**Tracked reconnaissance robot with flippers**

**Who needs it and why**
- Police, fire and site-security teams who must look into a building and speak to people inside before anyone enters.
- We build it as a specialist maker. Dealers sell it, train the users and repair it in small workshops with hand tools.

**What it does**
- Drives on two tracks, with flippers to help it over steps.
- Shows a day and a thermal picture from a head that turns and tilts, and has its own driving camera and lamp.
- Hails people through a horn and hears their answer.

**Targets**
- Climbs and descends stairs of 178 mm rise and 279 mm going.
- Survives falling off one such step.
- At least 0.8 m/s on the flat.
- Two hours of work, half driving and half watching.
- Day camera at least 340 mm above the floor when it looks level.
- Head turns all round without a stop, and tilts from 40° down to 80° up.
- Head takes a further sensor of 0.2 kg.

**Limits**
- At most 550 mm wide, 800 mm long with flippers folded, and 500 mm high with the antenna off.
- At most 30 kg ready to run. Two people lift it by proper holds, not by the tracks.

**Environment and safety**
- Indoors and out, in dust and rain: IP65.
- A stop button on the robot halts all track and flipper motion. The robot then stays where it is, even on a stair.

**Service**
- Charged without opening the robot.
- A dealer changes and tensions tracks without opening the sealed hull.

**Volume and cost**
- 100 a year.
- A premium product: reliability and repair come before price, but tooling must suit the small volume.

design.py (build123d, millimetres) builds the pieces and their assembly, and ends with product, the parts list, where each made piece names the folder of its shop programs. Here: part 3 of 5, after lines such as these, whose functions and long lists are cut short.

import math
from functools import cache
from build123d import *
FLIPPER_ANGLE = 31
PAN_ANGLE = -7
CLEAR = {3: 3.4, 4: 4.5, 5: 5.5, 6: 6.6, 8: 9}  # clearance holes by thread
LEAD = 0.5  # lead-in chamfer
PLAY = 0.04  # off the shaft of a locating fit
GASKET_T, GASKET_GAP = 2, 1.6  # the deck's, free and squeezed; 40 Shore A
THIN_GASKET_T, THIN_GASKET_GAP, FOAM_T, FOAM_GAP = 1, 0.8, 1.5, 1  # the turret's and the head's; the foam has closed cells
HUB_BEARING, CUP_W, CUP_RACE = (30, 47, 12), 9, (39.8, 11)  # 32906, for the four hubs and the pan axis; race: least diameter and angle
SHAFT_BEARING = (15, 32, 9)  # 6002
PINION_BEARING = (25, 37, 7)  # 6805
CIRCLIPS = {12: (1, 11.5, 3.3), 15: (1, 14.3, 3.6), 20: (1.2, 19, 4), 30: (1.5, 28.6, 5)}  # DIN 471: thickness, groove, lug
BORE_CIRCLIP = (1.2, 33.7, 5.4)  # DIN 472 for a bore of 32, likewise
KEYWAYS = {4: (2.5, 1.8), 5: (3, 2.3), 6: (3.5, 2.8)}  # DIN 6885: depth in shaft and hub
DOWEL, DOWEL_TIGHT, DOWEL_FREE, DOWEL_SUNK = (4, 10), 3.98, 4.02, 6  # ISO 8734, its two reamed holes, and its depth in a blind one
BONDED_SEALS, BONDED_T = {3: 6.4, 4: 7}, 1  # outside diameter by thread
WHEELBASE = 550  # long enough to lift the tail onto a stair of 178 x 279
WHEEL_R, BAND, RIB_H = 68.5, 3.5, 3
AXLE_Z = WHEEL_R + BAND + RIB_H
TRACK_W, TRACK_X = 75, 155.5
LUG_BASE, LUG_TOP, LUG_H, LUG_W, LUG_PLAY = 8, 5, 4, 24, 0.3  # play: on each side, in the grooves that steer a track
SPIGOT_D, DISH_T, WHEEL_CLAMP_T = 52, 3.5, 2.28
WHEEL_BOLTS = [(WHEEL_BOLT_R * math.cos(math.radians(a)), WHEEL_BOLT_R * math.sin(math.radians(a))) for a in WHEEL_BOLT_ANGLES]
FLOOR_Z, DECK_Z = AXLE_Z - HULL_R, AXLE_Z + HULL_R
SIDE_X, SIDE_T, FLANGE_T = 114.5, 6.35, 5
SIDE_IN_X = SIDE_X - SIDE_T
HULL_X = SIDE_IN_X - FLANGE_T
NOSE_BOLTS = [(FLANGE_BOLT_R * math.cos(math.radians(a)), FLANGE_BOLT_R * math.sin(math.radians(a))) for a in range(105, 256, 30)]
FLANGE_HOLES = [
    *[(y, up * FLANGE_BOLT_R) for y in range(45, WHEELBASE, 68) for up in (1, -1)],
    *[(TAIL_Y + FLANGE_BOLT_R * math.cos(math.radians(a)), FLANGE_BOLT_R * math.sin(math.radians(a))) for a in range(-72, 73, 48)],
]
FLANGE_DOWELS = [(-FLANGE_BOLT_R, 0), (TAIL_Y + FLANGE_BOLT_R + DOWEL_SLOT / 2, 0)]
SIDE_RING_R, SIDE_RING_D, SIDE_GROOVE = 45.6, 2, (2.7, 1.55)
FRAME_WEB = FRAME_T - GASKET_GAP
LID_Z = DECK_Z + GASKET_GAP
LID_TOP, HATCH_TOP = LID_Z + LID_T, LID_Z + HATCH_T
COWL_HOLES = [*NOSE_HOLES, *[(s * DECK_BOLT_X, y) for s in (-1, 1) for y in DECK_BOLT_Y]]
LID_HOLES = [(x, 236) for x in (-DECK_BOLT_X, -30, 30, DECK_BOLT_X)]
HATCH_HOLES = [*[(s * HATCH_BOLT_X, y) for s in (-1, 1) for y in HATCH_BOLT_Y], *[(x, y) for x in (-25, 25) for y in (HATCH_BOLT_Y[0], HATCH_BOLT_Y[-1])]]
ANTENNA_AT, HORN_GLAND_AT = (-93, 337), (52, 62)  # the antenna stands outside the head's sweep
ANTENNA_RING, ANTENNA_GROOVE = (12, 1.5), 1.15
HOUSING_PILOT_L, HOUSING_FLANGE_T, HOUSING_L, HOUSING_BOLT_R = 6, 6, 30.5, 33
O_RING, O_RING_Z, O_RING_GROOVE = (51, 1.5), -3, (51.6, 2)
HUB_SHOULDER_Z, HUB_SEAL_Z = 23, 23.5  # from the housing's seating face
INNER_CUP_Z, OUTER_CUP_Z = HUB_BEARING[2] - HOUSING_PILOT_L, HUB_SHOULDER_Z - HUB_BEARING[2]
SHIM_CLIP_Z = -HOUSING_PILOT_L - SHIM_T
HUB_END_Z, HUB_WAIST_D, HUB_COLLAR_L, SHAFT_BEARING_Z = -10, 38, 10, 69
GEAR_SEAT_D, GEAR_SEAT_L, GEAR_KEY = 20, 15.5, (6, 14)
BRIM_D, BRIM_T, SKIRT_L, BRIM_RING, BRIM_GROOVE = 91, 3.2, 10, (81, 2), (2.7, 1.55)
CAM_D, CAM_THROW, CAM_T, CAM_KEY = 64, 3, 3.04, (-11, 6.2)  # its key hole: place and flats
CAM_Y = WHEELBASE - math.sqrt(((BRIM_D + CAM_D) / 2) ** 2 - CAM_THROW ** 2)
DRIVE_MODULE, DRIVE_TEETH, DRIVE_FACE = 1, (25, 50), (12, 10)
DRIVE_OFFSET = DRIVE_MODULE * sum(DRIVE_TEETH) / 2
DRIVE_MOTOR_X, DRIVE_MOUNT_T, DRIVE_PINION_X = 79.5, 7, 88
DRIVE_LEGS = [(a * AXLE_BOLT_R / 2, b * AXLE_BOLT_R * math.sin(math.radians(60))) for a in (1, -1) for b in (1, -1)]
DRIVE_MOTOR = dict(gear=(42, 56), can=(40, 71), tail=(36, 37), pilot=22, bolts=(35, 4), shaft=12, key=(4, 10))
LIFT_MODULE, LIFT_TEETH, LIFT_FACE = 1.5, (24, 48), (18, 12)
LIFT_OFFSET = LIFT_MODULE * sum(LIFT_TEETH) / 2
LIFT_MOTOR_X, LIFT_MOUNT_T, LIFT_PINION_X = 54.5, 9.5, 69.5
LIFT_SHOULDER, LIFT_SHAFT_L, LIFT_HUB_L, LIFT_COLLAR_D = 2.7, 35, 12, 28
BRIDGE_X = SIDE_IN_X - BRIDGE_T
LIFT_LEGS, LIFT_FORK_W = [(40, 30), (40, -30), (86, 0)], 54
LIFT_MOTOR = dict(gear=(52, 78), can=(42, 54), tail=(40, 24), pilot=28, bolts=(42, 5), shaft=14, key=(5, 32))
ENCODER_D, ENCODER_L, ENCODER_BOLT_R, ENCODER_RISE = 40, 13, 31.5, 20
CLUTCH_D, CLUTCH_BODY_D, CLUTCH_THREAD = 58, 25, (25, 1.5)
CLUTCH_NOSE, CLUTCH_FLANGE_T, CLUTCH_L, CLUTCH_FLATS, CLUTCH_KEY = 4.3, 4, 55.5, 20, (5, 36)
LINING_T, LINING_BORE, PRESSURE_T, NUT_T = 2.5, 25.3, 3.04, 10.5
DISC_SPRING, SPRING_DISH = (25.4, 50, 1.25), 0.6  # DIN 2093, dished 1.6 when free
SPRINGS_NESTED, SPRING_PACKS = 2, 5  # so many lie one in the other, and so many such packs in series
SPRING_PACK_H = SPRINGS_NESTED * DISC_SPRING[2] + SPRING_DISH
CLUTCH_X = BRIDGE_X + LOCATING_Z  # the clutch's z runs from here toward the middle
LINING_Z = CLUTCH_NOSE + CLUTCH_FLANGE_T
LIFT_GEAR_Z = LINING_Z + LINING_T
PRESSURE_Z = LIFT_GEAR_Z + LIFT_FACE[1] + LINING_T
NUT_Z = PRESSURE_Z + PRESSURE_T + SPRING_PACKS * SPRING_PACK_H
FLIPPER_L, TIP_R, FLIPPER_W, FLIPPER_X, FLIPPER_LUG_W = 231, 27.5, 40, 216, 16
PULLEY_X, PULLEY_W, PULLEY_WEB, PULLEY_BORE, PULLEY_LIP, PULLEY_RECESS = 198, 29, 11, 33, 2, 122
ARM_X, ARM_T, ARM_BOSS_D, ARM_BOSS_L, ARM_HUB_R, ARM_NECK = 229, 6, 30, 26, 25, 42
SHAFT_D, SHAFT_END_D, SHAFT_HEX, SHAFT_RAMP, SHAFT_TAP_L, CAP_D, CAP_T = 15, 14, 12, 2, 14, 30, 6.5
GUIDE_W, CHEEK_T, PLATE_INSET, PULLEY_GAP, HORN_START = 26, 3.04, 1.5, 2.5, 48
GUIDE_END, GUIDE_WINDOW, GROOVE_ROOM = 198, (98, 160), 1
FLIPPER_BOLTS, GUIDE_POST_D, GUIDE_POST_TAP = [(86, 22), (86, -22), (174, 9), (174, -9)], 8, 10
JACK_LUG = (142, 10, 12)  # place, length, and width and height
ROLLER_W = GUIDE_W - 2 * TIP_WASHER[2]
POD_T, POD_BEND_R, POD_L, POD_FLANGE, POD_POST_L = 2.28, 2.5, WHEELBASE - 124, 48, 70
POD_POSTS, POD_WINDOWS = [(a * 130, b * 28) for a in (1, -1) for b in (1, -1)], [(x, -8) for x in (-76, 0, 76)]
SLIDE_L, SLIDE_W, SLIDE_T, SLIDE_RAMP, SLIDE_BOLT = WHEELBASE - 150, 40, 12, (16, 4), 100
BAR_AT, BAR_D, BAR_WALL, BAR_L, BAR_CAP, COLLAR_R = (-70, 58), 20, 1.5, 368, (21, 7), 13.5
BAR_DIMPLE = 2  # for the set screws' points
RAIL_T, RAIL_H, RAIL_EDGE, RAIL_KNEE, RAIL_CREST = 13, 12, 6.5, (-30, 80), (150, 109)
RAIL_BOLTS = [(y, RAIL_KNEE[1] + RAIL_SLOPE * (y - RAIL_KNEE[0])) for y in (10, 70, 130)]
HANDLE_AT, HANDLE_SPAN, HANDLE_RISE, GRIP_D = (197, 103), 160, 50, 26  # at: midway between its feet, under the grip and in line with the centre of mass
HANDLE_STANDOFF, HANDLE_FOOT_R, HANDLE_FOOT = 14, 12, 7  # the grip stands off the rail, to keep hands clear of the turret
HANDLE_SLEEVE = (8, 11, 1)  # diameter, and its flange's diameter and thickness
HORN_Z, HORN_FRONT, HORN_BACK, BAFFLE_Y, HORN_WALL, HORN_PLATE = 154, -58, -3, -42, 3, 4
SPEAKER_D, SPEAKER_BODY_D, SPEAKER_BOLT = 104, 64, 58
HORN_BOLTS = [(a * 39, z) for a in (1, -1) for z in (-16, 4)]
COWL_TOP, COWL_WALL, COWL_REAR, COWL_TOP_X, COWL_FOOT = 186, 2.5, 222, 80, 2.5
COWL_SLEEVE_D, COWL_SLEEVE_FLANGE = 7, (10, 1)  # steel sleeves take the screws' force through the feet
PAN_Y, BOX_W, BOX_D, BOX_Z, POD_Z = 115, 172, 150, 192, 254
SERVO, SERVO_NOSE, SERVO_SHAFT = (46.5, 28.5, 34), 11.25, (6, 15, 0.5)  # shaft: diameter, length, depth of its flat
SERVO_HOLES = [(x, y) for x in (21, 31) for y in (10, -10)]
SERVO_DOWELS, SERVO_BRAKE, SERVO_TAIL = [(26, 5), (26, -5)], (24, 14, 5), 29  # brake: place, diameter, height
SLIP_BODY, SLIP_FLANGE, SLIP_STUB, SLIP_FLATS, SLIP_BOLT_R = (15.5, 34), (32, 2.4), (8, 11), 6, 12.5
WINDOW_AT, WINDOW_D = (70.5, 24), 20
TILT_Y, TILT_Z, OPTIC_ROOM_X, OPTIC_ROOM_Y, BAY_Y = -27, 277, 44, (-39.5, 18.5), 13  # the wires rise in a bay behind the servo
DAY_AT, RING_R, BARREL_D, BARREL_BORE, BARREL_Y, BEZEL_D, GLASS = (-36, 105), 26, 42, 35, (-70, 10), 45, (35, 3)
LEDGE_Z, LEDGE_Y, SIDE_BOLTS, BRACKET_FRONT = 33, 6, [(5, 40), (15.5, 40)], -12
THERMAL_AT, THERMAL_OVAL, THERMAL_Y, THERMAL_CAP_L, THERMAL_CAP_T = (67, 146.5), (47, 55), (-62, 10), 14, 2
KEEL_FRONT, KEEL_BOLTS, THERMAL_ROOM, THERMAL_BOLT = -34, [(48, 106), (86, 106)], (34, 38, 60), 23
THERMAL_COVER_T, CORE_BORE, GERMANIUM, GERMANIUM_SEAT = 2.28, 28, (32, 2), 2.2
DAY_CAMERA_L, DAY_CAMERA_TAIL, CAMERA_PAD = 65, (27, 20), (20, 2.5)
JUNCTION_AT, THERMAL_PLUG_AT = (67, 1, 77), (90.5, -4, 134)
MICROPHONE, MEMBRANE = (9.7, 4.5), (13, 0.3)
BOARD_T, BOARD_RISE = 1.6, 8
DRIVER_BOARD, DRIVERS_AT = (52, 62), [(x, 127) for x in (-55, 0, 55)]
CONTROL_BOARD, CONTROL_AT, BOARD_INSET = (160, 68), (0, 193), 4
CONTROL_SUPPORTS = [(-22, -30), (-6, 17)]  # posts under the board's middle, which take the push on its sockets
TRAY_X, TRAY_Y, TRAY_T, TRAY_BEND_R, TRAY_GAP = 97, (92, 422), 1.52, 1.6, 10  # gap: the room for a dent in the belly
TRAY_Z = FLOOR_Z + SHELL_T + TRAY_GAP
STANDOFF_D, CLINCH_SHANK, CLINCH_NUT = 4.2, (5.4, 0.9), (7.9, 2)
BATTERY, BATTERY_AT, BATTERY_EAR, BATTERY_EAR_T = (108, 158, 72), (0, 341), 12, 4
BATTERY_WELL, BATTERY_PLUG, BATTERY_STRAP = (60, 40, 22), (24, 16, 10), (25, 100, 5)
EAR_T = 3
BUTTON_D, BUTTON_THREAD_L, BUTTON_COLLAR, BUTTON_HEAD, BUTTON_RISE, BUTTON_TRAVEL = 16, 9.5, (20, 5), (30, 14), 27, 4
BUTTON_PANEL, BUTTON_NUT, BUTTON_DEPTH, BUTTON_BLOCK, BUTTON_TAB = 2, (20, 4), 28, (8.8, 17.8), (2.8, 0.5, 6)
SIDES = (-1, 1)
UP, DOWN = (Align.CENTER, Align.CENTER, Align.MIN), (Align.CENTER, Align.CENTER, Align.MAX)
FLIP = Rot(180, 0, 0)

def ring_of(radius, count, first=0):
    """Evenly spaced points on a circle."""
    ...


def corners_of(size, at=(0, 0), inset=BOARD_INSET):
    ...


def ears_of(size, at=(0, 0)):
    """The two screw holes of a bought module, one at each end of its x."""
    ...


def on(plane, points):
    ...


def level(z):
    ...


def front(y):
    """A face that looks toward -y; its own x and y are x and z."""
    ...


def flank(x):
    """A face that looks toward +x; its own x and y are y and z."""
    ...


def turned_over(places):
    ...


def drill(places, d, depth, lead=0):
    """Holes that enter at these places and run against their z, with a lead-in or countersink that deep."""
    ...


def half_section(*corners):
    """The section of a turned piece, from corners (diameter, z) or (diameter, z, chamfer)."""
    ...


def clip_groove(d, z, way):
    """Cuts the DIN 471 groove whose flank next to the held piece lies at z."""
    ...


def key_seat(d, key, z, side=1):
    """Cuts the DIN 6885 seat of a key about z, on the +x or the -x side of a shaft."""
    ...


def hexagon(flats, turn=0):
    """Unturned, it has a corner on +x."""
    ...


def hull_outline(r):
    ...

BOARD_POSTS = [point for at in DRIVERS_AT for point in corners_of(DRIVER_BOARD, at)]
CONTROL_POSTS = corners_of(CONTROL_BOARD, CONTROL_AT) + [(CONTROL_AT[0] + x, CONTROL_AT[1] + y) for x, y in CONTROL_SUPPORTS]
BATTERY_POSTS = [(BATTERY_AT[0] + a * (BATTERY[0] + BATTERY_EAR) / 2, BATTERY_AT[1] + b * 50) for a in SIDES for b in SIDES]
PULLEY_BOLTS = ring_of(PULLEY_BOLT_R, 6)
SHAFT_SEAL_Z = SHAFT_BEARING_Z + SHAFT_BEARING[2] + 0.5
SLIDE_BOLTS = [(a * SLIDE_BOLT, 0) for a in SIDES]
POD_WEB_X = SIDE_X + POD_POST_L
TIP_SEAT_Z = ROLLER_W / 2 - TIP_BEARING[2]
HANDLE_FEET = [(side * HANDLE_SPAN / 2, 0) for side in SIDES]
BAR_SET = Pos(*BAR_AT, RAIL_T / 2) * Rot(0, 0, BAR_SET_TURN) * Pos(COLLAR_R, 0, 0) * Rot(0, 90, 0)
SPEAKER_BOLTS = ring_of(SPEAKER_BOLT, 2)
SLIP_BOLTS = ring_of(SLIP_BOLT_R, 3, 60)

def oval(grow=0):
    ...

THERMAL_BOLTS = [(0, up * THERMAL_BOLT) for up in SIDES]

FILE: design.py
def make_thermal_housing():
    """In the head's frame."""
    (x, z), (y0, y1), (plug_x, plug_y, plug_z) = THERMAL_AT, THERMAL_Y, THERMAL_PLUG_AT
    with BuildPart() as housing:
        extrude(front(y1) * Pos(x, z) * oval(), y1 - y0, dir=(0, -1, 0))
        with BuildSketch(front(y1)) as boss:
            Polygon((x, z), (x, z - THERMAL_OVAL[1] / 2), (plug_x, z - THERMAL_OVAL[1] / 2), (plug_x, z), align=None)
            fillet(boss.vertices().group_by(Axis.X)[-1].sort_by(Axis.Y)[0], 3)
        extrude(amount=y1 - KEEL_FRONT)
        with BuildSketch(front(BRACKET_FRONT)) as keel:
            Polygon((2 * x - plug_x, z), (2 * x - plug_x, 102), (x - 12, 87), (x + 12, 87), (plug_x, 102), (plug_x, z), align=None)
            fillet(keel.vertices().filter_by(lambda v: v.Y < 110), 5)
        extrude(amount=BRACKET_FRONT - KEEL_FRONT)
        with BuildSketch(front(y1)), Locations((x, z)):
            RectangleRounded(*THERMAL_ROOM[:2], 12)
        extrude(amount=THERMAL_ROOM[2], mode=Mode.SUBTRACT)
        drill(on(front(y0), [THERMAL_AT]), CORE_BORE, y1 - y0)
        drill(on(front(y0), [THERMAL_AT]), GERMANIUM[0] + 0.3, GERMANIUM_SEAT, LEAD)
        drill(on(front(KEEL_FRONT), KEEL_BOLTS), CLEAR[4], BRACKET_FRONT - KEEL_FRONT)
        drill(turned_over(on(front(y1), [(x, z + b) for _, b in THERMAL_BOLTS])), 3, 9)
        drill(on(flank(plug_x), [(plug_y, plug_z)]), 8, 16)
    return housing.part


def make_thermal_cover():
    with BuildPart() as cover:
        extrude(oval(), THERMAL_COVER_T)
        drill(on(level(THERMAL_COVER_T), THERMAL_BOLTS + ring_of(9, 2)), CLEAR[3], THERMAL_COVER_T)
    return cover.part


def make_thermal_gasket():
    with BuildPart() as gasket:
        with BuildSketch():
            add(oval())
            RectangleRounded(*THERMAL_ROOM[:2], 12, mode=Mode.SUBTRACT)
        extrude(amount=THIN_GASKET_T)
        drill(on(level(THIN_GASKET_T), THERMAL_BOLTS), 3.2, THIN_GASKET_T)
    return gasket.part


def make_lens_cap():
    """Stretches over the thermal camera's snout; z = 0 is its inner floor."""
    with BuildPart() as cap:
        extrude(level(THERMAL_CAP_T) * oval(THERMAL_CAP_T), -THERMAL_CAP_L)
        chamfer(cap.edges().group_by(Axis.Z)[-1], 1)
        extrude(oval(-0.3), -THERMAL_CAP_L, mode=Mode.SUBTRACT)
    return cap.part


def make_antenna_mast():
    """A nut draws it down on the deck frame; the coaxial lead runs up its bore."""
    top = POD_Z - DECK_Z
    with BuildPart() as mast:
        revolve(half_section((7, -10), (12, -10, 0.7), (12, -2.2), (10.4, -2.2), (10.4, 0), (20, 0), (20, 10, 2), (16, 10), (16, top, LEAD), (12, top), (12, top - 12), (7, top - 12)), Axis.Z)
    return mast.part


# ================================================================ boards
def bare_board(size, supports=()):
    with BuildPart() as board:
        with BuildSketch():
            RectangleRounded(*size, 2)
        extrude(amount=BOARD_T)
        drill(on(level(BOARD_T), [*corners_of(size), *supports]), 3.2, BOARD_T)
    return board.part


@cache
def make_driver_board():
    return bare_board(DRIVER_BOARD)


def make_control_board():
    return bare_board(CONTROL_BOARD, CONTROL_SUPPORTS)


def make_board_tray():
    """An inner floor for boards and battery, whose legs are welded along the belly's edges; z = 0 is its underside"""
    inner, (y0, y1) = TRAY_X - TRAY_T, TRAY_Y
    with BuildPart() as tray:
        with BuildSketch(front(y1)) as section:
            Polygon((-TRAY_X, -TRAY_GAP), (-inner, -TRAY_GAP), (-inner, 0), (inner, 0), (inner, -TRAY_GAP), (TRAY_X, -TRAY_GAP), (TRAY_X, TRAY_T), (-TRAY_X, TRAY_T), align=None)
            _, inside, outside = section.vertices().group_by(Axis.Y)
            fillet(outside, TRAY_BEND_R + TRAY_T)
            fillet(inside, TRAY_BEND_R)
        extrude(amount=y1 - y0)
        drill(on(level(TRAY_T), BOARD_POSTS + CONTROL_POSTS), STANDOFF_D, TRAY_T)
        drill(on(level(TRAY_T), BATTERY_POSTS), CLINCH_SHANK[0], TRAY_T)
    return tray.part


# ================================================================ bought parts, drawn to their catalogue sizes
SCREW_HEADS = {  # diameter, height and key of each thread
    "ISO4762": {3: (5.5, 3, 2.5), 4: (7, 4, 3), 5: (8.5, 5, 4), 6: (10, 6, 5)},
    "ISO7380": {3: (5.7, 1.65, 2), 4: (7.6, 2.2, 2.5), 5: (9.5, 2.75, 3), 6: (10.5, 3.3, 4), 8: (14, 4.4, 5)},
    "ISO10642": {3: (6.72, 1.86, 2), 4: (8.96, 2.48, 2.5), 5: (11.2, 3.1, 3)},
    "ISO4026": {4: (4, 0, 2), 5: (5, 0, 2.5)},
    "TAPPING": {3.5: (6.6, 2.9, 2.5)},
}
SCREWS = {
    "Flange screw": ("ISO7380", 4, 12), "Nose screw": ("ISO7380", 4, 16), "Housing screw": ("ISO4762", 4, 12), "Wheel screw": ("ISO7380", 4, 16),
    "Axle screw": ("ISO4762", 4, 20), "Cam screw": ("ISO7380", 5, 16), "Flipper mount screw": ("ISO4762", 5, 60), "Drive motor screw": ("ISO10642", 4, 14),
    "Flipper motor screw": ("ISO10642", 5, 20), "Encoder screw": ("ISO4762", 3, 8), "Pulley screw": ("ISO10642", 4, 16),
    "Arm screw": ("ISO10642", 5, 16), "Guide screw": ("ISO7380", 4, 12), "Tip screw": ("ISO7380", 5, 14), "Jack screw": ("ISO4026", 5, 25),
    "Cheek screw": ("ISO7380", 4, 10), "Pod stud": ("ISO7380", 6, 16), "Pod screw": ("ISO7380", 5, 12), "Slide screw": ("ISO10642", 5, 16),
    "Rail screw": ("ISO7380", 5, 16), "Knee screw": ("ISO4762", 5, 20), "Handle screw": ("ISO7380", 5, 20),
    "Lid screw": ("ISO7380", 4, 10), "Cowl screw": ("ISO7380", 4, 12), "Horn screw": ("TAPPING", 3.5, 13), "Speaker screw": ("TAPPING", 3.5, 13),
    "Column screw": ("ISO7380", 5, 16), "Pan gear screw": ("ISO10642", 3, 10), "Slip ring screw": ("ISO7380", 3, 6), "Stay screw": ("ISO7380", 3, 8), "Pinion set screw": ("ISO4026", 4, 5),
    "Pan servo screw": ("ISO4762", 3, 20), "Turret screw": ("ISO7380", 3, 8), "Optic screw": ("ISO7380", 3, 8),
    "Cover screw": ("ISO7380", 3, 8), "Tilt screw": ("ISO7380", 8, 25), "Tilt set screw": ("ISO4026", 4, 6), "Mount screw": ("ISO4762", 6, 16),
    "Bracket screw": ("ISO10642", 4, 16), "Keel screw": ("ISO4762", 4, 30), "Core screw": ("ISO7380", 3, 8), "Accessory screw": ("ISO4762", 3, 5),
    "Board screw": ("ISO7380", 3, 5), "Module screw": ("ISO7380", 3, 6), "Battery screw": ("ISO4762", 4, 8),
}


@cache
def make_screw(standard, d, length):
    wide, high, key = SCREW_HEADS[standard][d]
    tip = [(0, -length), (d, -length, 0.11 * d)]
    heads = {"ISO4762": [(d, 0), (wide, 0), (wide, high, 0.1 * d), (0, high)], "ISO10642": [(d, -high), (wide, 0), (0, 0)], "ISO4026": [(d, 0), (0, 0)]}
    button = [(d, 0), (wide, 0), (wide, 0.15 * high), (0.9 * wide, 0.4 * high), (0.7 * wide, 0.76 * high), (1.25 * key, high), (0, high)]
    top = 0 if standard in ("ISO10642", "ISO4026") else high
    with BuildPart() as screw:
        revolve(half_section(*tip, *heads.get(standard, button)), Axis.Z)
        with BuildSketch(level(top)):
            RegularPolygon(key / 2, 6, major_radius=False)
        extrude(amount=-0.45 * d, mode=Mode.SUBTRACT)
    return screw.part


def screw(name):
    return make_screw(*SCREWS[name])


def make_pointed_screw():
    """ISO 4027 M3 x 5; z = 0 is where its cone is as wide as the crossbar's dimple."""
    point = (0.6 - BAR_DIMPLE) / 2
    with BuildPart() as pointed:
        revolve(half_section((0, point), (3, point, 1.2), (3, point + 5), (0, point + 5)), Axis.Z)
        extrude(level(point + 5) * hexagon(1.5), -2, mode=Mode.SUBTRACT)
    return pointed.part


@cache
def make_round(*corners):
    """Any plain turned catalogue part, from the corners of its half section."""
    with BuildPart() as part:
        revolve(half_section(*corners), Axis.Z)
    return part.part


def make_tube(bore, outside, z0, z1):
    return make_round((bore, z0), (outside, z0), (outside, z1), (bore, z1))


def make_inner_ring(bearing):
    bore, outside, width = bearing
    shoulder = bore + 0.32 * (outside - bore)
    return make_round((bore, 0, 0.3), (shoulder, 0), (shoulder, width), (bore, width, 0.3))


def make_outer_ring(bearing):
    """With its balls and seals."""
    bore, outside, width = bearing
    gap, rim = bore + 0.32 * (outside - bore) + 0.2, outside - 0.3 * (outside - bore)
    return make_round((gap, 0.3), (rim, 0.3), (rim, 0), (outside, 0, 0.3), (outside, width, 0.3), (rim, width), (rim, width - 0.3), (gap, width - 0.3))


def race_d(z):
    """The diameter of a taper roller bearing's outer race, so far from the cup's back."""
    return CUP_RACE[0] + 2 * z * math.tan(math.radians(CUP_RACE[1]))


def make_bearing_cup():
    """z = 0 is its back."""
    return make_round((race_d(0), 0), (HUB_BEARING[1], 0, 0.3), (HUB_BEARING[1], CUP_W), (race_d(CUP_W), CUP_W))


def make_bearing_cone():
    """With its rollers and cage, in the cup's frame."""
    bore, _, width = HUB_BEARING
    return make_round((bore, 0), (bore + 4, 0), (bore + 4, 0.8), (race_d(0.8) - 0.1, 0.8), (race_d(width - 2) - 0.1, width - 2), (bore + 8, width - 2), (bore + 8, width), (bore, width, 0.3))


@cache
def make_o_ring(bore, cord):
    """Round, as it is before its groove squeezes it."""
    with BuildPart() as ring:
        Torus((bore + cord) / 2, cord / 2)
    return ring.part


def make_side_ring():
    """An O-ring, as it lies in a side plate's groove."""
    with BuildPart() as ring:
        with BuildSketch(Plane.YZ), Locations((SIDE_RING_R, 0)):
            Circle(SIDE_RING_D / 2)
        sweep(path=hull_outline(SIDE_RING_R).wire())
    return ring.part


def make_bonded_seal(d):
    return make_tube(d + 0.1, BONDED_SEALS[d], 0, BONDED_T)


def make_foot(d, height):
    """A self-adhesive rubber foot, stuck on at z = 0."""
    return make_round((0, 0), (d, 0), (0.84 * d, -height), (0, -height))


def make_dowel():
    return make_round((0, 0), (DOWEL[0], 0, 0.4), (DOWEL[0], DOWEL[1], 0.4), (0, DOWEL[1]))

def make_cowl_sleeve():
    """Its flange holds the cowl's foot down."""
    return make_round((CLEAR[4], 0), (COWL_SLEEVE_D, 0), (COWL_SLEEVE_D, COWL_FOOT), (COWL_SLEEVE_FLANGE[0], COWL_FOOT),
                      (COWL_SLEEVE_FLANGE[0], COWL_FOOT + COWL_SLEEVE_FLANGE[1]), (CLEAR[4], COWL_FOOT + COWL_SLEEVE_FLANGE[1]))


def make_lip_seal(seal):
    """Its closed side at z = width."""
    shaft, outside, width = seal
    return make_round((outside, 0, 0.4), (outside, width, 0.4), (shaft + 2, width), (shaft, 2), (shaft + 2, 0.4), (shaft + 5, 0.4),
                      (shaft + 5, width - 2), (outside - 3, width - 2), (outside - 3, 0))


@cache
def make_circlip(d):
    thick, root, lug = CIRCLIPS[d]
    with BuildPart() as clip:
        with BuildSketch():
            with Locations((-0.15 * lug, 0)):
                Circle(root / 2 + 0.55 * lug)
            with Locations((root / 2, 0)):
                RectangleRounded(2 * lug, 2.4 * lug, 0.4 * lug)
            Circle(root / 2, mode=Mode.SUBTRACT)
            Rectangle(d, 0.5 * lug, align=(Align.MIN, Align.CENTER), mode=Mode.SUBTRACT)
            with Locations(*[((root + lug) / 2, side * 0.72 * lug) for side in SIDES]):
                Circle(0.2 * lug, mode=Mode.SUBTRACT)
        extrude(amount=thick)
    return clip.part


def make_bore_circlip():
    thick, groove, lug = BORE_CIRCLIP
    with BuildPart() as clip:
        with BuildSketch():
            Circle(groove / 2 + lug)
            with Locations((0.12 * lug, 0)):
                Circle(groove / 2 - 0.48 * lug, mode=Mode.SUBTRACT)
            with Locations(*[Rot(0, 0, side * 22) * Pos(groove / 2, 0) for side in SIDES]):
                RectangleRounded(2 * lug, 1.1 * lug, 0.3 * lug)
                with Locations((-lug / 2, 0)):
                    Circle(0.23 * lug, mode=Mode.SUBTRACT)
            Circle(groove / 2, mode=Mode.INTERSECT)
            Rectangle(groove, lug, align=(Align.MIN, Align.CENTER), mode=Mode.SUBTRACT)
        extrude(amount=thick)
    return clip.part


def make_handle_sleeve():
    """Takes the screw's force through the handle's nylon foot."""
    d, flange_d, flange_t = HANDLE_SLEEVE
    top = HANDLE_FOOT + flange_t
    return make_round((CLEAR[5], 0), (d, 0), (d, HANDLE_FOOT), (flange_d, HANDLE_FOOT), (flange_d, top), (CLEAR[5], top))


@cache
def make_key(key):
    """Along z; x = 0 is the floor of its seat."""
    with BuildPart() as part:
        with BuildSketch(Plane((0, 0, 0), (0, 0, 1), (1, 0, 0))):
            SlotOverall(key[1], key[0])
        extrude(amount=key[0])
    return part.part


@cache
def make_hexagon(flats, length, bore, depth, stud=0):
    """A nut, or a standoff with a stud under z = 0."""
    with BuildPart() as part:
        with BuildSketch():
            RegularPolygon(flats / 2, 6, major_radius=False)
        extrude(amount=length)
        if stud:
            Cylinder(bore / 2, stud, align=DOWN)
        drill([Pos(0, 0, length)], bore, depth)
    return part.part


def make_lock_nut():
    """ISO 7040 M5."""
    with BuildPart() as nut:
        add(make_hexagon(8, 4.7, 5, 4.7))
        revolve(half_section((5, 4.7), (7.5, 4.7), (6.4, 6.2), (5, 6.2)), Axis.Z)
    return nut.part


def make_clinch_nut():
    """M4; its shank lies in the sheet, under z = 0."""
    (shank_d, shank_l), (d, height) = CLINCH_SHANK, CLINCH_NUT
    return make_round((4, -shank_l), (shank_d, -shank_l), (shank_d, 0), (d, 0), (d, height), (4, height))


def make_slip_ring_stator():
    """z = 0 is the underside of its flange; the capsule hangs in the column."""
    (body_d, body_l), (flange_d, flange_t) = SLIP_BODY, SLIP_FLANGE
    with BuildPart() as stator:
        revolve(half_section((0, -body_l), (body_d, -body_l, LEAD), (body_d, 0), (flange_d, 0), (flange_d, flange_t), (0, flange_t)), Axis.Z)
        drill([Pos(0, 0, flange_t)], SLIP_STUB[0] + 0.1, flange_t + 8)
        drill(on(level(flange_t), SLIP_BOLTS), CLEAR[3], flange_t)
    return stator.part


def make_slip_ring_rotor():
    d, top = SLIP_STUB
    with BuildPart() as rotor:
        revolve(half_section((0, -7.9), (d, -7.9), (d, top, LEAD), (0, top)), Axis.Z)
        with Locations(*[(side * (SLIP_FLATS / 2 + 1), 0, 4) for side in SIDES]):
            Box(2, d, top, align=UP, mode=Mode.SUBTRACT)
    return rotor.part


def make_bar_plug():
    """Its four ribs fold over to fill the tube."""
    bore = BAR_D - 2 * BAR_WALL
    ribs = [corner for z in (-9.6, -7.2, -4.8, -2.4) for corner in ((bore - 2.4, z), (bore + 0.1, z), (bore + 0.1, z + 0.9), (bore - 2.4, z + 0.9))]
    return make_round((bore - 4.8, -11), (bore - 2.4, -11), *ribs, (bore - 2.4, 0), (BAR_CAP[0], 0), (*BAR_CAP, 1.2), (0, BAR_CAP[1]), (0, 4), (bore - 4.8, 4))


def make_clutch_nut():
    with BuildPart() as nut:
        revolve(half_section((CLUTCH_THREAD[0], 0), (38, 0, 1.5), (38, NUT_T), (CLUTCH_THREAD[0], NUT_T)), Axis.Z)
        with PolarLocations(19, 4, 45):
            Box(4, 5, 3 * NUT_T, mode=Mode.SUBTRACT)
    return nut.part


def make_disc_spring():
    bore, outside, thick = DISC_SPRING
    underside = [(bore, SPRING_DISH), (bore + 5, SPRING_DISH), (outside - 5, 0), (outside, 0)]
    return make_round(*underside, *[(d, z + thick) for d, z in reversed(underside)])


def motor_length(motor):
    return sum(motor[part][1] for part in ("gear", "can", "tail"))


def motor_plug(motor):
    """Where the leads leave: the top of the plug on the brake and encoder cover."""
    return Vector(0, motor["tail"][0] / 2 + 7, -motor["gear"][1] - motor["can"][1] - 11)


def make_gear_motor(motor):
    """Gearhead, motor, brake and encoder; z = 0 is the gearhead's face."""
    (gear_d, gear_l), (can_d, can_l), (tail_d, _), (circle, size) = motor["gear"], motor["can"], motor["tail"], motor["bolts"]
    bore, end = motor["shaft"] + 3.2, -motor_length(motor)
    with BuildPart() as case:
        revolve(half_section(
            (0, end), (tail_d, end, 1.5), (tail_d, -gear_l - can_l), (can_d, -gear_l - can_l), (can_d, -gear_l), (gear_d, -gear_l), (gear_d, 0, LEAD),
            (motor["pilot"] - PLAY, 0), (motor["pilot"] - PLAY, 2.5, 0.3), (bore, 2.5), (bore, -10), (0, -10)), Axis.Z)
        with Locations(motor_plug(motor)):
            Box(16, 9, 14, align=(Align.CENTER, Align.MAX, Align.CENTER))
        drill(on(level(0), ring_of(circle / 2, 4, 45)), size, 11)
    return case.part


def make_motor_shaft(motor, shoulder, seat, clip=0):
    """seat: the length that the pinion sits on; clip: what stands beyond it, for a circlip."""
    d, end = motor["shaft"], shoulder + seat + clip
    with BuildPart() as shaft:
        revolve(half_section((0, -9.9), (d + 3, -9.9), (d + 3, shoulder), (d - 0.02, shoulder), (d - 0.02, end, LEAD), (0, end)), Axis.Z)
        if clip:
            clip_groove(d, shoulder + seat, 1)
        key_seat(d, motor["key"], shoulder + seat / 2)
    return shaft.part


def make_encoder_case():
    """z = 0 lies on its two posts, which only keep it from turning."""
    with BuildPart() as case:
        revolve(half_section((27, 0), (ENCODER_D, 0), (ENCODER_D, ENCODER_L, 1), (20.2, ENCODER_L), (20.2, 2.5), (27, 2.5)), Axis.Z)
        with BuildSketch():
            SlotCenterToCenter(2 * ENCODER_BOLT_R, 9, rotation=90)
            Circle(ENCODER_D / 2 - 1, mode=Mode.SUBTRACT)
        extrude(amount=EAR_T)
        drill(on(level(EAR_T), ring_of(ENCODER_BOLT_R, 2, 90)), CLEAR[3], EAR_T)
    return case.part


def servo_body():
    """z = 0 is the output face; the body lies under it and along +x."""
    with BuildPart() as body:
        with BuildSketch(), Locations((SERVO[0] / 2 - SERVO_NOSE, 0)):
            RectangleRounded(*SERVO[:2], 4)
        extrude(amount=-SERVO[2])
        drill([Pos()], 10.1, 6)
    return body.part


def make_servo_case():
    with BuildPart() as case:
        add(servo_body())
        drill(on(level(0), SERVO_HOLES), 3, 6)
        drill(on(level(0), SERVO_DOWELS), DOWEL_FREE, 5)
    return case.part


def make_tilt_servo_case():
    """The cap on its back covers the motor's brake."""
    x, d, height = SERVO_BRAKE
    with BuildPart() as case:
        add(servo_body())
        with Locations((x, 0, -SERVO[2])):
            Cylinder(d / 2, height, align=DOWN)
    return case.part


def make_tilt_servo_output():
    flats, length, _ = SERVO_SHAFT
    with BuildPart() as output:
        revolve(half_section((0, -5.9), (10, -5.9), (10, 0.5), (0, 0.5)), Axis.Z)
        extrude(hexagon(flats - 0.02, 30), length)
        chamfer(output.edges().group_by(Axis.Z)[-1], LEAD)
    return output.part


def make_servo_output():
    d, length, flat = SERVO_SHAFT
    with BuildPart() as output:
        revolve(half_section((0, -5.9), (10, -5.9), (10, 0.5), (d - 0.02, 0.5), (d - 0.02, length, 0.3), (0, length)), Axis.Z)
        with Locations((d / 2 - flat, 0, 1.5)):
            Box(2, d, length, align=(Align.MIN, Align.CENTER, Align.MIN), mode=Mode.SUBTRACT)
    return output.part


def make_module(size):
    """A cased electronic unit with a screw ear at each end."""
    with BuildPart() as module:
        with BuildSketch():
            RectangleRounded(*size[:2], 3)
        extrude(amount=size[2])
        with BuildSketch():
            SlotCenterToCenter(size[0] + 8, 9)
        extrude(amount=EAR_T)
        with Locations((0, 0, size[2])), GridLocations(0, 6, 1, size[1] // 6 - 1):
            Box(size[0] - 10, 3, 4, mode=Mode.SUBTRACT)
        drill(on(level(EAR_T), ears_of(size)), CLEAR[3], EAR_T)
    return module.part


def make_battery():
    """With a strap to lift it by, and its keyed plug in a well that fingers reach from above.

    Its 21 cells of 18 x 65 stand ahead of the well, in five rows at a pitch of 20; protection board, fuse and diode lie under the well.
    """
    (width, length, height), (_, strap_l, strap_h) = BATTERY, BATTERY_STRAP
    wall = length / 2 - BATTERY_WELL[1]
    with BuildPart() as pack:
        with BuildSketch():
            RectangleRounded(width, length, 8)
        extrude(amount=height)
        fillet(pack.edges().group_by(Axis.Z)[-1], 3)
        with Locations((0, wall, height)):
            Box(*BATTERY_WELL, align=(Align.CENTER, Align.MIN, Align.MAX), mode=Mode.SUBTRACT)
        with Locations((0, wall, height - BATTERY_WELL[2] / 2)):
            Box(*BATTERY_PLUG, align=(Align.CENTER, Align.MIN, Align.CENTER))
        with Locations((0, -BATTERY_WELL[1] / 2, height)):
            Box(*BATTERY_STRAP, align=UP)
            Box(width, strap_l - 20, strap_h - 1.5, align=UP, mode=Mode.SUBTRACT)
        with BuildSketch():
            RectangleRounded(width + 2 * BATTERY_EAR, 116, 4)
        extrude(amount=BATTERY_EAR_T)
        drill(on(level(BATTERY_EAR_T), [(x - BATTERY_AT[0], y - BATTERY_AT[1]) for x, y in BATTERY_POSTS]), CLEAR[4], BATTERY_EAR_T)
    return pack.part


def make_speaker():
    """A re-entrant horn driver; z = 0 is the back of its flange."""
    with BuildPart() as speaker:
        revolve(half_section(
            (0, -30), (SPEAKER_BODY_D, -30, 3), (SPEAKER_BODY_D, 0), (SPEAKER_D, 0), (SPEAKER_D, 6, 1.5), (SPEAKER_D - 10, 6), (SPEAKER_D - 14, 3), (86, 3), (86, 9),
            (78, 12.5), (64, 14.5), (50, 15), (50, 15.5), (0, 15.5)), Axis.Z)
        with BuildSketch():
            SlotCenterToCenter(2 * SPEAKER_BOLT, 11)
        extrude(amount=2.5)
        drill(on(level(2.5), SPEAKER_BOLTS), 4, 2.5)
    return speaker.part


def make_antenna():
    """Its socket screws into the mast; a thick spring base, then the whip with two collars, and its tip"""
    return make_round((0, -9), (12, -9, 0.6), (12, ANTENNA_GROOVE), (16, ANTENNA_GROOVE), (16, 0), (22, 0), (22, 8), (32, 8, 1), (32, 80, 1), (26, 80), (26, 84), (30, 84, 2), (30, 102, 5), (8, 102),
                      (8, 190), (10, 192), (10, 206), (8, 210), (8, 280), (9.5, 282), (9.5, 294), (7.5, 298), (7, 385), (8.5, 385), (8.5, 395, 2), (0, 395))


def make_window_unit():
    """A camera or lamp in a threaded barrel; z = 0 is the back of its bezel."""
    return make_round((0, -12), (WINDOW_D, -12), (WINDOW_D, 0), (24, 0), (24, 2.5, 0.8), (20, 2.5), (20, 0.8), (0, 0.8))


def make_window_lens():
    return make_round((0, 0.8), (19.8, 0.8), (19.8, 1.8), (15, 3), (8, 3.8), (0, 4))


PANEL_THREAD_L = 12


def make_panel_unit(thread, head, body):
    """A switch or socket that a nut draws against the deck; head: diameter and height; body: its collar's diameter and its depth."""
    return make_round((0, -body[1]), (thread - 2, -body[1]), (thread - 2, -PANEL_THREAD_L), (thread, -PANEL_THREAD_L), (thread, 0), (body[0], 0), (body[0], 2.5),
                      (thread - 2, 2.5), (thread - 2, head[1] / 2), (head[0], head[1] / 2), (head[0], head[1], head[1] / 5), (0, head[1]))


def make_stop_button_body():
    with BuildPart() as body:
        Cylinder(BUTTON_COLLAR[0] / 2, BUTTON_COLLAR[1], align=UP)
        fillet(body.edges().group_by(Axis.Z)[-1], 1.2)
        Cylinder(BUTTON_D / 2, BUTTON_THREAD_L, align=DOWN)
        with Locations((0, 0, BUTTON_COLLAR[1])):
            Cylinder(0.41 * BUTTON_D + 0.15, 2 * BUTTON_TRAVEL + 2, mode=Mode.SUBTRACT)  # the head's stem slides here
    return body.part


def make_stop_button_head():
    with BuildPart() as head:
        with Locations((0, 0, BUTTON_RISE)):
            Cylinder(BUTTON_HEAD[0] / 2, BUTTON_HEAD[1], align=DOWN)
        fillet(head.edges().group_by(Axis.Z)[-1], BUTTON_HEAD[1] / 2)
        fillet(head.edges().group_by(Axis.Z)[0], 1.5)
        with Locations((0, 0, BUTTON_COLLAR[1] - 0.8)):
            Cylinder(0.41 * BUTTON_D, BUTTON_RISE - BUTTON_COLLAR[1] - 2, align=UP)
        with BuildSketch(level(BUTTON_RISE)):  # arrows that show the way to turn
            for angle, at in zip((0, 120, 240), ring_of(0.19 * BUTTON_HEAD[0], 3)):
                SlotArc(CenterArc((0, 0), 0.19 * BUTTON_HEAD[0], angle, 60), 0.035 * BUTTON_HEAD[0])
                with Locations(Location(at, angle + 30)):
                    RegularPolygon(0.07 * BUTTON_HEAD[0], 3)
        extrude(amount=-0.7, mode=Mode.SUBTRACT)
    return head.part


def make_stop_button_nut():
    with BuildPart() as nut, Locations((0, 0, -BUTTON_PANEL - BUTTON_NUT[1] / 2)):
        Cylinder(BUTTON_NUT[0] / 2, BUTTON_NUT[1])
        with PolarLocations(BUTTON_NUT[0] / 2, 12):
            Cylinder(0.05 * BUTTON_NUT[0], BUTTON_NUT[1], mode=Mode.SUBTRACT)
        Cylinder(BUTTON_D / 2, BUTTON_NUT[1], mode=Mode.SUBTRACT)
    return nut.part


def make_stop_button_contacts():
    """They clip on from behind, after the ring nut."""
    width, length = BUTTON_BLOCK
    with BuildPart() as contacts:
        with Locations((0, 0, -BUTTON_THREAD_L)):
            Box(BUTTON_COLLAR[0], BUTTON_COLLAR[0], 6, align=DOWN)
        fillet(contacts.edges().filter_by(Axis.Z), 2)
        with Locations((0, 0, -BUTTON_DEPTH)):
            with GridLocations(width, 0, 2, 1):
                Box(width - 0.3, length, BUTTON_DEPTH - BUTTON_THREAD_L - 6, align=UP)
            with GridLocations(width, length - 1.6 * BUTTON_TAB[0], 2, 2):
                Box(*BUTTON_TAB, align=DOWN)
    return contacts.part


def make_status_led():
    with BuildPart() as led:
        revolve(half_section((0, 0), (5.8, 0), (5.8, 1), (5, 1), (5, 6.1), (0, 6.1)), Axis.Z)
        with Locations((0, 0, 6.1)):
            Sphere(2.5)
        with GridLocations(2.54, 0, 2, 1):
            Box(0.5, 0.5, 4, align=DOWN)
    return led.part


def make_plug(thread, reach, d, length, bore=0):
    """A gland, vent or connector that screws into a tapped hole."""
    return make_round((bore, -reach), (thread, -reach), (thread, 0), (d, 0), (d, 0.45 * length), (0.82 * d, 0.45 * length), (0.82 * d, 0.55 * length),
                      (d, 0.55 * length), (d, length, 0.12 * d), (bore, length))


def make_inline_plug(d, length):
    """A cable plug in its cable socket; they meet in the middle."""
    return make_round((0, 0), (d, 0, 0.12 * d), (d, length / 2 - 0.5), (0.82 * d, length / 2 - 0.5), (0.82 * d, length / 2 + 0.5), (d, length / 2 + 0.5), (d, length, 0.12 * d), (0, length))


def make_microphone():
    d, height = MICROPHONE
    return make_round((0, 0), (d, 0), (d, height, 0.4), (7, height), (7, height - 0.3), (0, height - 0.3))


def make_day_camera():
    """Its tail leaves room in the barrel for the socket's lead."""
    (tail_d, tail_l), body = DAY_CAMERA_TAIL, BARREL_BORE - 0.2
    return make_round((0, 0), (tail_d, 0), (tail_d, tail_l), (body, tail_l), (body, DAY_CAMERA_L), (tail_d, DAY_CAMERA_L), (0, DAY_CAMERA_L + 2))


def make_thumb_screw(length, neck):
    return make_round((0, -length), (5, -length, 0.5), (5, neck), (13, neck, 0.6), (13, neck + 5), (11.5, neck + 5), (11.5, neck + 10, 1), (0, neck + 10))


def make_thermal_core():
    """Detector and germanium lens; z = 0 lies on the housing's cover."""
    with BuildPart() as core:
        with BuildSketch():
            RectangleRounded(26, 26, 5)
        extrude(amount=40)
        revolve(half_section((0, 40), (22, 40), (22, 50), (27, 54), (27, 69), (23, 69), (0, 70)), Axis.Z)
        drill(turned_over(on(level(0), ring_of(9, 2))), 3, 6)
    return core.part


# ================================================================ where each copy stands, and what it moves with
PLACES, BODIES = {}, {"hull": []}
NAME = {-1: "left", 1: "right"}  # as seen from the front


def place(name, body, places):
    for at in places:
        PLACES.setdefault(name, []).append(at)
        BODIES.setdefault(body, []).append(f"{name}-{len(PLACES[name])}")


def place_bearing(name, inner_body, outer_body, places):
    place(f"{name} inner ring", inner_body, places)
    place(f"{name} outer ring", outer_body, places)


def outward(side, x, y=0, z=0):
    """On a side of the robot, z above the axles: its own x runs rearward and its z outward."""
    return Plane((side * x, y, AXLE_Z + z), (0, 1, 0), (side, 0, 0)).location


def upright(side, x, y):
    """The same with its own y upward on both sides, so that its x runs forward on the left."""
    return Plane((side * x, y, AXLE_Z), (0, side, 0), (side, 0, 0)).location


def along(frame, z, points=((0, 0),)):
    return [frame * Pos(x, y, z) for x, y in points]


def key_at(frame, d, key, z):
    return [frame * Pos(d / 2 - KEYWAYS[key[0]][0], 0, z)]


def place_taper_bearings(seat, inner_body, outer_body):
    """A pair in an axle housing, greased; the shim also keeps the grease in."""
    place_bearing("Taper bearing", inner_body, outer_body, [seat * Pos(0, 0, INNER_CUP_Z) * FLIP, seat * Pos(0, 0, OUTER_CUP_Z)])
    place("Bearing shim", inner_body, turned_over(along(seat, -HOUSING_PILOT_L)))
    place("Hub circlip", inner_body, turned_over(along(seat, SHIM_CLIP_Z)))


def place_gear_motor(name, motor, frame, thickness, key_z, pinion_z, body, plug_turn=0):
    place(f"{name} motor", "hull", [frame * Rot(0, 0, plug_turn)])
    place(f"{name} motor screw", "hull", along(frame, thickness, ring_of(motor["bolts"][0] / 2, 4, 45)))
    place(f"{name} motor shaft", body, [frame])
    place(f"{name} pinion key", body, key_at(frame, motor["shaft"], motor["key"], key_z))
    place(f"{name} pinion", body, along(frame, pinion_z))


def place_hull():
    place("Hull shell", "hull", [Pos(0, 0, FLOOR_Z)])
    place("Deck frame", "hull", [Pos(0, 0, DECK_Z - FRAME_WEB)])
    place("Board tray", "hull", [Pos(0, 0, TRAY_Z)])
    place("Board standoff", "hull", on(level(TRAY_Z), BOARD_POSTS + CONTROL_POSTS))
    place("Battery nut", "hull", turned_over(on(level(TRAY_Z), BATTERY_POSTS)))
    for side in SIDES:
        place("Hull flange", "hull", [outward(side, HULL_X)])
        place("Flange dowel", "hull", along(outward(side, HULL_X), 0, FLANGE_DOWELS))
        place("Side ring", "hull", [outward(side, SIDE_IN_X + SIDE_GROOVE[1] / 2)])
        place(f"{NAME[side].title()} side plate", "hull", [outward(side, SIDE_X)])
        place("Flange screw", "hull", along(outward(side, SIDE_X), 0, FLANGE_HOLES))
        place("Nose screw", "hull", along(outward(side, SIDE_X), 0, NOSE_BOLTS))
        place("Nose nut", "hull", turned_over(along(outward(side, HULL_X), 0, NOSE_BOLTS)))
    place("Deck gasket", "hull", [Pos(0, 0, DECK_Z + (GASKET_GAP - GASKET_T) / 2)])
    place("Deck lid", "hull", [Pos(0, 0, LID_Z)])
    place("Battery hatch", "hull", [Pos(0, 0, LID_Z)])
    place("Hatch seal", "hull", on(level(HATCH_TOP), HATCH_HOLES))
    place("Lid screw", "hull", on(level(LID_TOP), LID_HOLES) + on(level(HATCH_TOP + BONDED_T), HATCH_HOLES))
    place("Deck cowl", "hull", [Pos(0, 0, LID_TOP)])
    place("Cowl sleeve", "hull", on(level(LID_TOP), COWL_HOLES))
    place("Cowl screw", "hull", on(level(LID_TOP + COWL_FOOT + COWL_SLEEVE_FLANGE[1]), COWL_HOLES))
    horn = Pos(0, 0, HORN_Z)
    place("Horn frame", "hull", [horn])
    place("Horn screw", "hull", [horn * at for at in turned_over(on(front(HORN_BACK + COWL_WALL), HORN_BOLTS))])
    place("Speaker", "hull", [horn * front(BAFFLE_Y).location])
    place("Speaker screw", "hull", [horn * at for at in on(front(BAFFLE_Y - 2.5), SPEAKER_BOLTS)])
    place("Antenna mast", "hull", on(level(DECK_Z), [ANTENNA_AT]))
    place("Antenna ring", "hull", on(level(POD_Z + ANTENNA_GROOVE / 2), [ANTENNA_AT]))
    place("Antenna", "hull", on(level(POD_Z), [ANTENNA_AT]))


def place_axle(side, y, end):
    seat, body = upright(side, SIDE_X, y), f"{NAME[side]} {end} wheel"
    hub = seat if end == "rear" else seat * Rot(0, 0, 90)
    wheel = hub * Pos(0, 0, TRACK_X - SIDE_X)
    if end == "rear":
        place("Rear housing", "hull", [seat])
        place("Brim ring", "hull", along(seat, BRIM_GROOVE[1] / 2))
        place("Bonded seal", "hull", along(seat, HOUSING_FLANGE_T, DRIVE_LEGS))
        place("Axle screw", "hull", along(seat, HOUSING_FLANGE_T + BONDED_T, DRIVE_LEGS))
        place("Tension cam", "hull", [outward(side, SIDE_X, CAM_Y)])
        place("Cam screw", "hull", [outward(side, SIDE_IN_X, CAM_Y) * FLIP])  # set from inside as a stud, so its seal is never broken
        place("Cam nut", "hull", [outward(side, SIDE_X + CAM_T, CAM_Y)])
    else:
        place("Axle housing", "hull", [seat])
        place("Housing ring", "hull", along(seat, O_RING_Z))
        place("Housing screw", "hull", along(seat, HOUSING_FLANGE_T, ring_of(HOUSING_BOLT_R, 4, 45)))
    place_taper_bearings(seat, body, "hull")
    place("Hub seal", "hull", along(seat, HUB_SEAL_Z))
    place(f"{end.title()} hub", body, [hub])
    place("Wheel half", body, [wheel * FLIP, wheel])
    place("Wheel clamp", body, along(wheel, DISH_T))
    place("Wheel screw", body, along(wheel, DISH_T + WHEEL_CLAMP_T, WHEEL_BOLTS))
    if end == "rear":
        gear = hub * Pos(0, 0, HUB_END_Z - GEAR_SEAT_L)
        place("Drive gear key", body, key_at(gear, GEAR_SEAT_D, GEAR_KEY, GEAR_SEAT_L / 2))
        place("Drive gear", body, [gear])
        place("Drive gear circlip", body, [gear * FLIP])
    else:
        pulley = hub * Pos(0, 0, PULLEY_X - SIDE_X)
        place("Flipper pulley", body, [pulley])
        place("Pulley screw", body, along(pulley, PULLEY_W, PULLEY_BOLTS))
        place_bearing("Shaft bearing", "flippers", body, along(hub, SHAFT_BEARING_Z))
        place("Shaft seal", body, along(hub, SHAFT_SEAL_Z))


def place_track(side):
    mount, pod = upright(side, DRIVE_MOTOR_X, WHEELBASE), upright(side, POD_WEB_X, WHEELBASE / 2)
    place("Drive mount", "hull", [mount])
    motor, shoulder = mount * Pos(DRIVE_OFFSET, 0, 0), DRIVE_PINION_X - DRIVE_MOTOR_X
    place_gear_motor("Drive", DRIVE_MOTOR, motor, DRIVE_MOUNT_T, shoulder + DRIVE_FACE[0] / 2, shoulder, f"{NAME[side]} pinion")
    place("Drive pinion circlip", f"{NAME[side]} pinion", along(motor, shoulder + DRIVE_FACE[0]))
    place("Main track", "hull", [outward(1, side * TRACK_X)])
    place("Main cord ply", "hull", [outward(1, side * TRACK_X)])
    place("Main facing", "hull", [outward(1, side * TRACK_X), outward(1, side * TRACK_X) * FLIP])
    place("Pod stud", "hull", turned_over(along(pod, -POD_POST_L - SIDE_T, POD_POSTS)))
    place("Pod post", "hull", along(pod, -POD_POST_L, POD_POSTS))
    place("Track pod", "hull", [pod])
    place("Pod screw", "hull", along(pod, POD_T, POD_POSTS))
    slide = Pos(side * TRACK_X, WHEELBASE / 2, AXLE_Z - WHEEL_R + SLIDE_T) * Rot(0, 0, 90) * FLIP
    place("Slide rail", "hull", [slide])
    place("Slide screw", "hull", along(slide, SLIDE_T - LUG_H - GROOVE_ROOM, SLIDE_BOLTS))
    place("Slide nut", "hull", turned_over(along(slide, -POD_T, SLIDE_BOLTS)))
    rail = outward(side, SIDE_X)
    place(f"{NAME[side].title()} rail", "hull", [rail])
    place("Rail screw", "hull", [outward(side, SIDE_IN_X, *at) * FLIP for at in RAIL_BOLTS])
    set_screw = outward(1, side * (SIDE_X + RAIL_T / 2) - RAIL_T / 2) * BAR_SET
    place("Bar set screw", "hull", along(set_screw, BAR_D / 2 - COLLAR_R))
    place("Knee screw", "hull", [outward(side, SIDE_X + RAIL_T, *RAIL_KNEE)])
    place("Knee nut", "hull", [outward(side, SIDE_X, *RAIL_KNEE) * FLIP])
    place("Bar plug", "hull", [outward(side, BAR_L / 2, *BAR_AT)])
    handle = upright(side, SIDE_X + RAIL_T, HANDLE_AT[0]) * Pos(0, HANDLE_AT[1], 0)
    place("Lifting handle", "hull", [handle])
    place("Handle sleeve", "hull", along(handle, 0, HANDLE_FEET))
    place("Handle screw", "hull", along(handle, HANDLE_FOOT + HANDLE_SLEEVE[2], HANDLE_FEET))


def flipper(side, x):
    """Its own x runs along the flipper and its z outward."""
    return Plane((side * x, 0, AXLE_Z), (0, -math.cos(math.radians(FLIPPER_ANGLE)), math.sin(math.radians(FLIPPER_ANGLE))), (side, 0, 0)).location


def place_flipper_drive():
    mount, shaft, clutch = outward(-1, LIFT_MOTOR_X), flipper(-1, 0), flipper(1, -CLUTCH_X)
    place("Flipper mount", "hull", [mount])
    place("Flipper mount screw", "hull", turned_over(along(mount, 0, LIFT_LEGS)))
    motor, encoder = mount * Pos(LIFT_OFFSET, 0, 0), mount * FLIP * Pos(0, 0, ENCODER_RISE)
    place_gear_motor("Flipper", LIFT_MOTOR, motor, LIFT_MOUNT_T, LIFT_SHOULDER + LIFT_SHAFT_L / 2, LIFT_PINION_X - LIFT_MOTOR_X, "flipper pinion", 180)
    place("Pinion bridge", "hull", [outward(-1, BRIDGE_X)])
    place_bearing("Pinion bearing", "flipper pinion", "hull", [outward(-1, BRIDGE_X + PINION_BEARING[2], LIFT_OFFSET) * FLIP])
    place_bearing("Shaft bearing", "flippers", "hull", along(clutch, -SHAFT_BEARING[2]))
    place("Bore circlip", "hull", [clutch])
    place("Encoder post", "hull", along(encoder, -ENCODER_RISE, ring_of(ENCODER_BOLT_R, 2, 90)))
    place("Encoder case", "hull", [encoder])
    place("Encoder screw", "hull", along(encoder, EAR_T, ring_of(ENCODER_BOLT_R, 2, 90)))
    place("Encoder sleeve", "flippers", [encoder])
    place("Flipper shaft", "flippers", [shaft])
    place("Shaft circlip", "flippers", [clutch * FLIP * Pos(0, 0, SHAFT_BEARING[2]), clutch * Pos(0, 0, CLUTCH_L)])
    place("Clutch key", "flippers", [at for turn in (0, 180) for at in key_at(clutch * Rot(0, 0, turn), SHAFT_D, CLUTCH_KEY, CLUTCH_L / 2)])
    place("Clutch hub", "flippers", [clutch])
    place("Clutch lining", "flippers", along(clutch, LINING_Z) + along(clutch, PRESSURE_Z - LINING_T))
    place("Flipper gear", "flippers", [outward(1, LIFT_GEAR_Z - CLUTCH_X) * Rot(0, 0, 180 / LIFT_TEETH[1])])
    place("Pressure plate", "flippers", along(clutch, PRESSURE_Z))
    for k in range(SPRING_PACKS):
        pack = clutch * Pos(0, 0, PRESSURE_Z + PRESSURE_T + (k + 0.5) * SPRING_PACK_H) * Rot(180 * k, 0, 0)
        place("Disc spring", "flippers", [pack * Pos(0, 0, n * DISC_SPRING[2] - SPRING_PACK_H / 2) for n in range(SPRINGS_NESTED)][::(-1) ** k])
    place("Clutch nut", "flippers", along(clutch, NUT_Z))

def place_flipper(side):
    arm, middle, roller = flipper(side, ARM_X), flipper(side, FLIPPER_X), f"{NAME[side]} roller"
    tip = middle * Pos(FLIPPER_L, 0, 0)
    place("Flipper arm", "flippers", [arm])
    place("Arm cap", "flippers", along(arm, ARM_T))
    place("Arm screw", "flippers", along(arm, ARM_T + CAP_T))
    place("Flipper guide", "flippers", [middle])
    place("Flipper cheek", "flippers", along(middle, -GUIDE_W / 2 - CHEEK_T))
    place("Guide post", "flippers", along(middle, 0, FLIPPER_BOLTS))
    place("Guide screw", "flippers", along(arm, ARM_T, FLIPPER_BOLTS))
    place("Cheek screw", "flippers", turned_over(along(middle, -GUIDE_W / 2 - CHEEK_T, FLIPPER_BOLTS)))
    place("Jack screw", "flippers", [arm * Pos(GUIDE_WINDOW[1] - SCREWS["Jack screw"][2], 0, -JACK_LUG[2] / 2) * Rot(0, -90, 0)])
    place("Tip axle", "flippers", [tip])
    place("Tip washer", "flippers", along(tip, ROLLER_W / 2) + along(tip * FLIP, ROLLER_W / 2))
    place("Tip screw", "flippers", along(arm, ARM_T, [(FLIPPER_L, 0)]) + along(tip * FLIP, GUIDE_W / 2 + CHEEK_T))
    place("Tip roller", roller, [tip])
    place_bearing("Tip bearing", "flippers", roller, along(tip * FLIP, TIP_SEAT_Z) + along(tip, TIP_SEAT_Z))
    place("Flipper track", "flippers", [flipper(1, side * FLIPPER_X)])
    place("Flipper cord ply", "flippers", [flipper(1, side * FLIPPER_X)])
    place("Flipper facing", "flippers", [middle, middle * FLIP])


TURRET = Pos(0, PAN_Y, 0) * Rot(0, 0, PAN_ANGLE)
HEAD = TURRET * Pos(0, TILT_Y, TILT_Z)
THERMAL_COVER = HEAD * front(THERMAL_Y[1] + THIN_GASKET_GAP).location * Pos(*THERMAL_AT) * FLIP
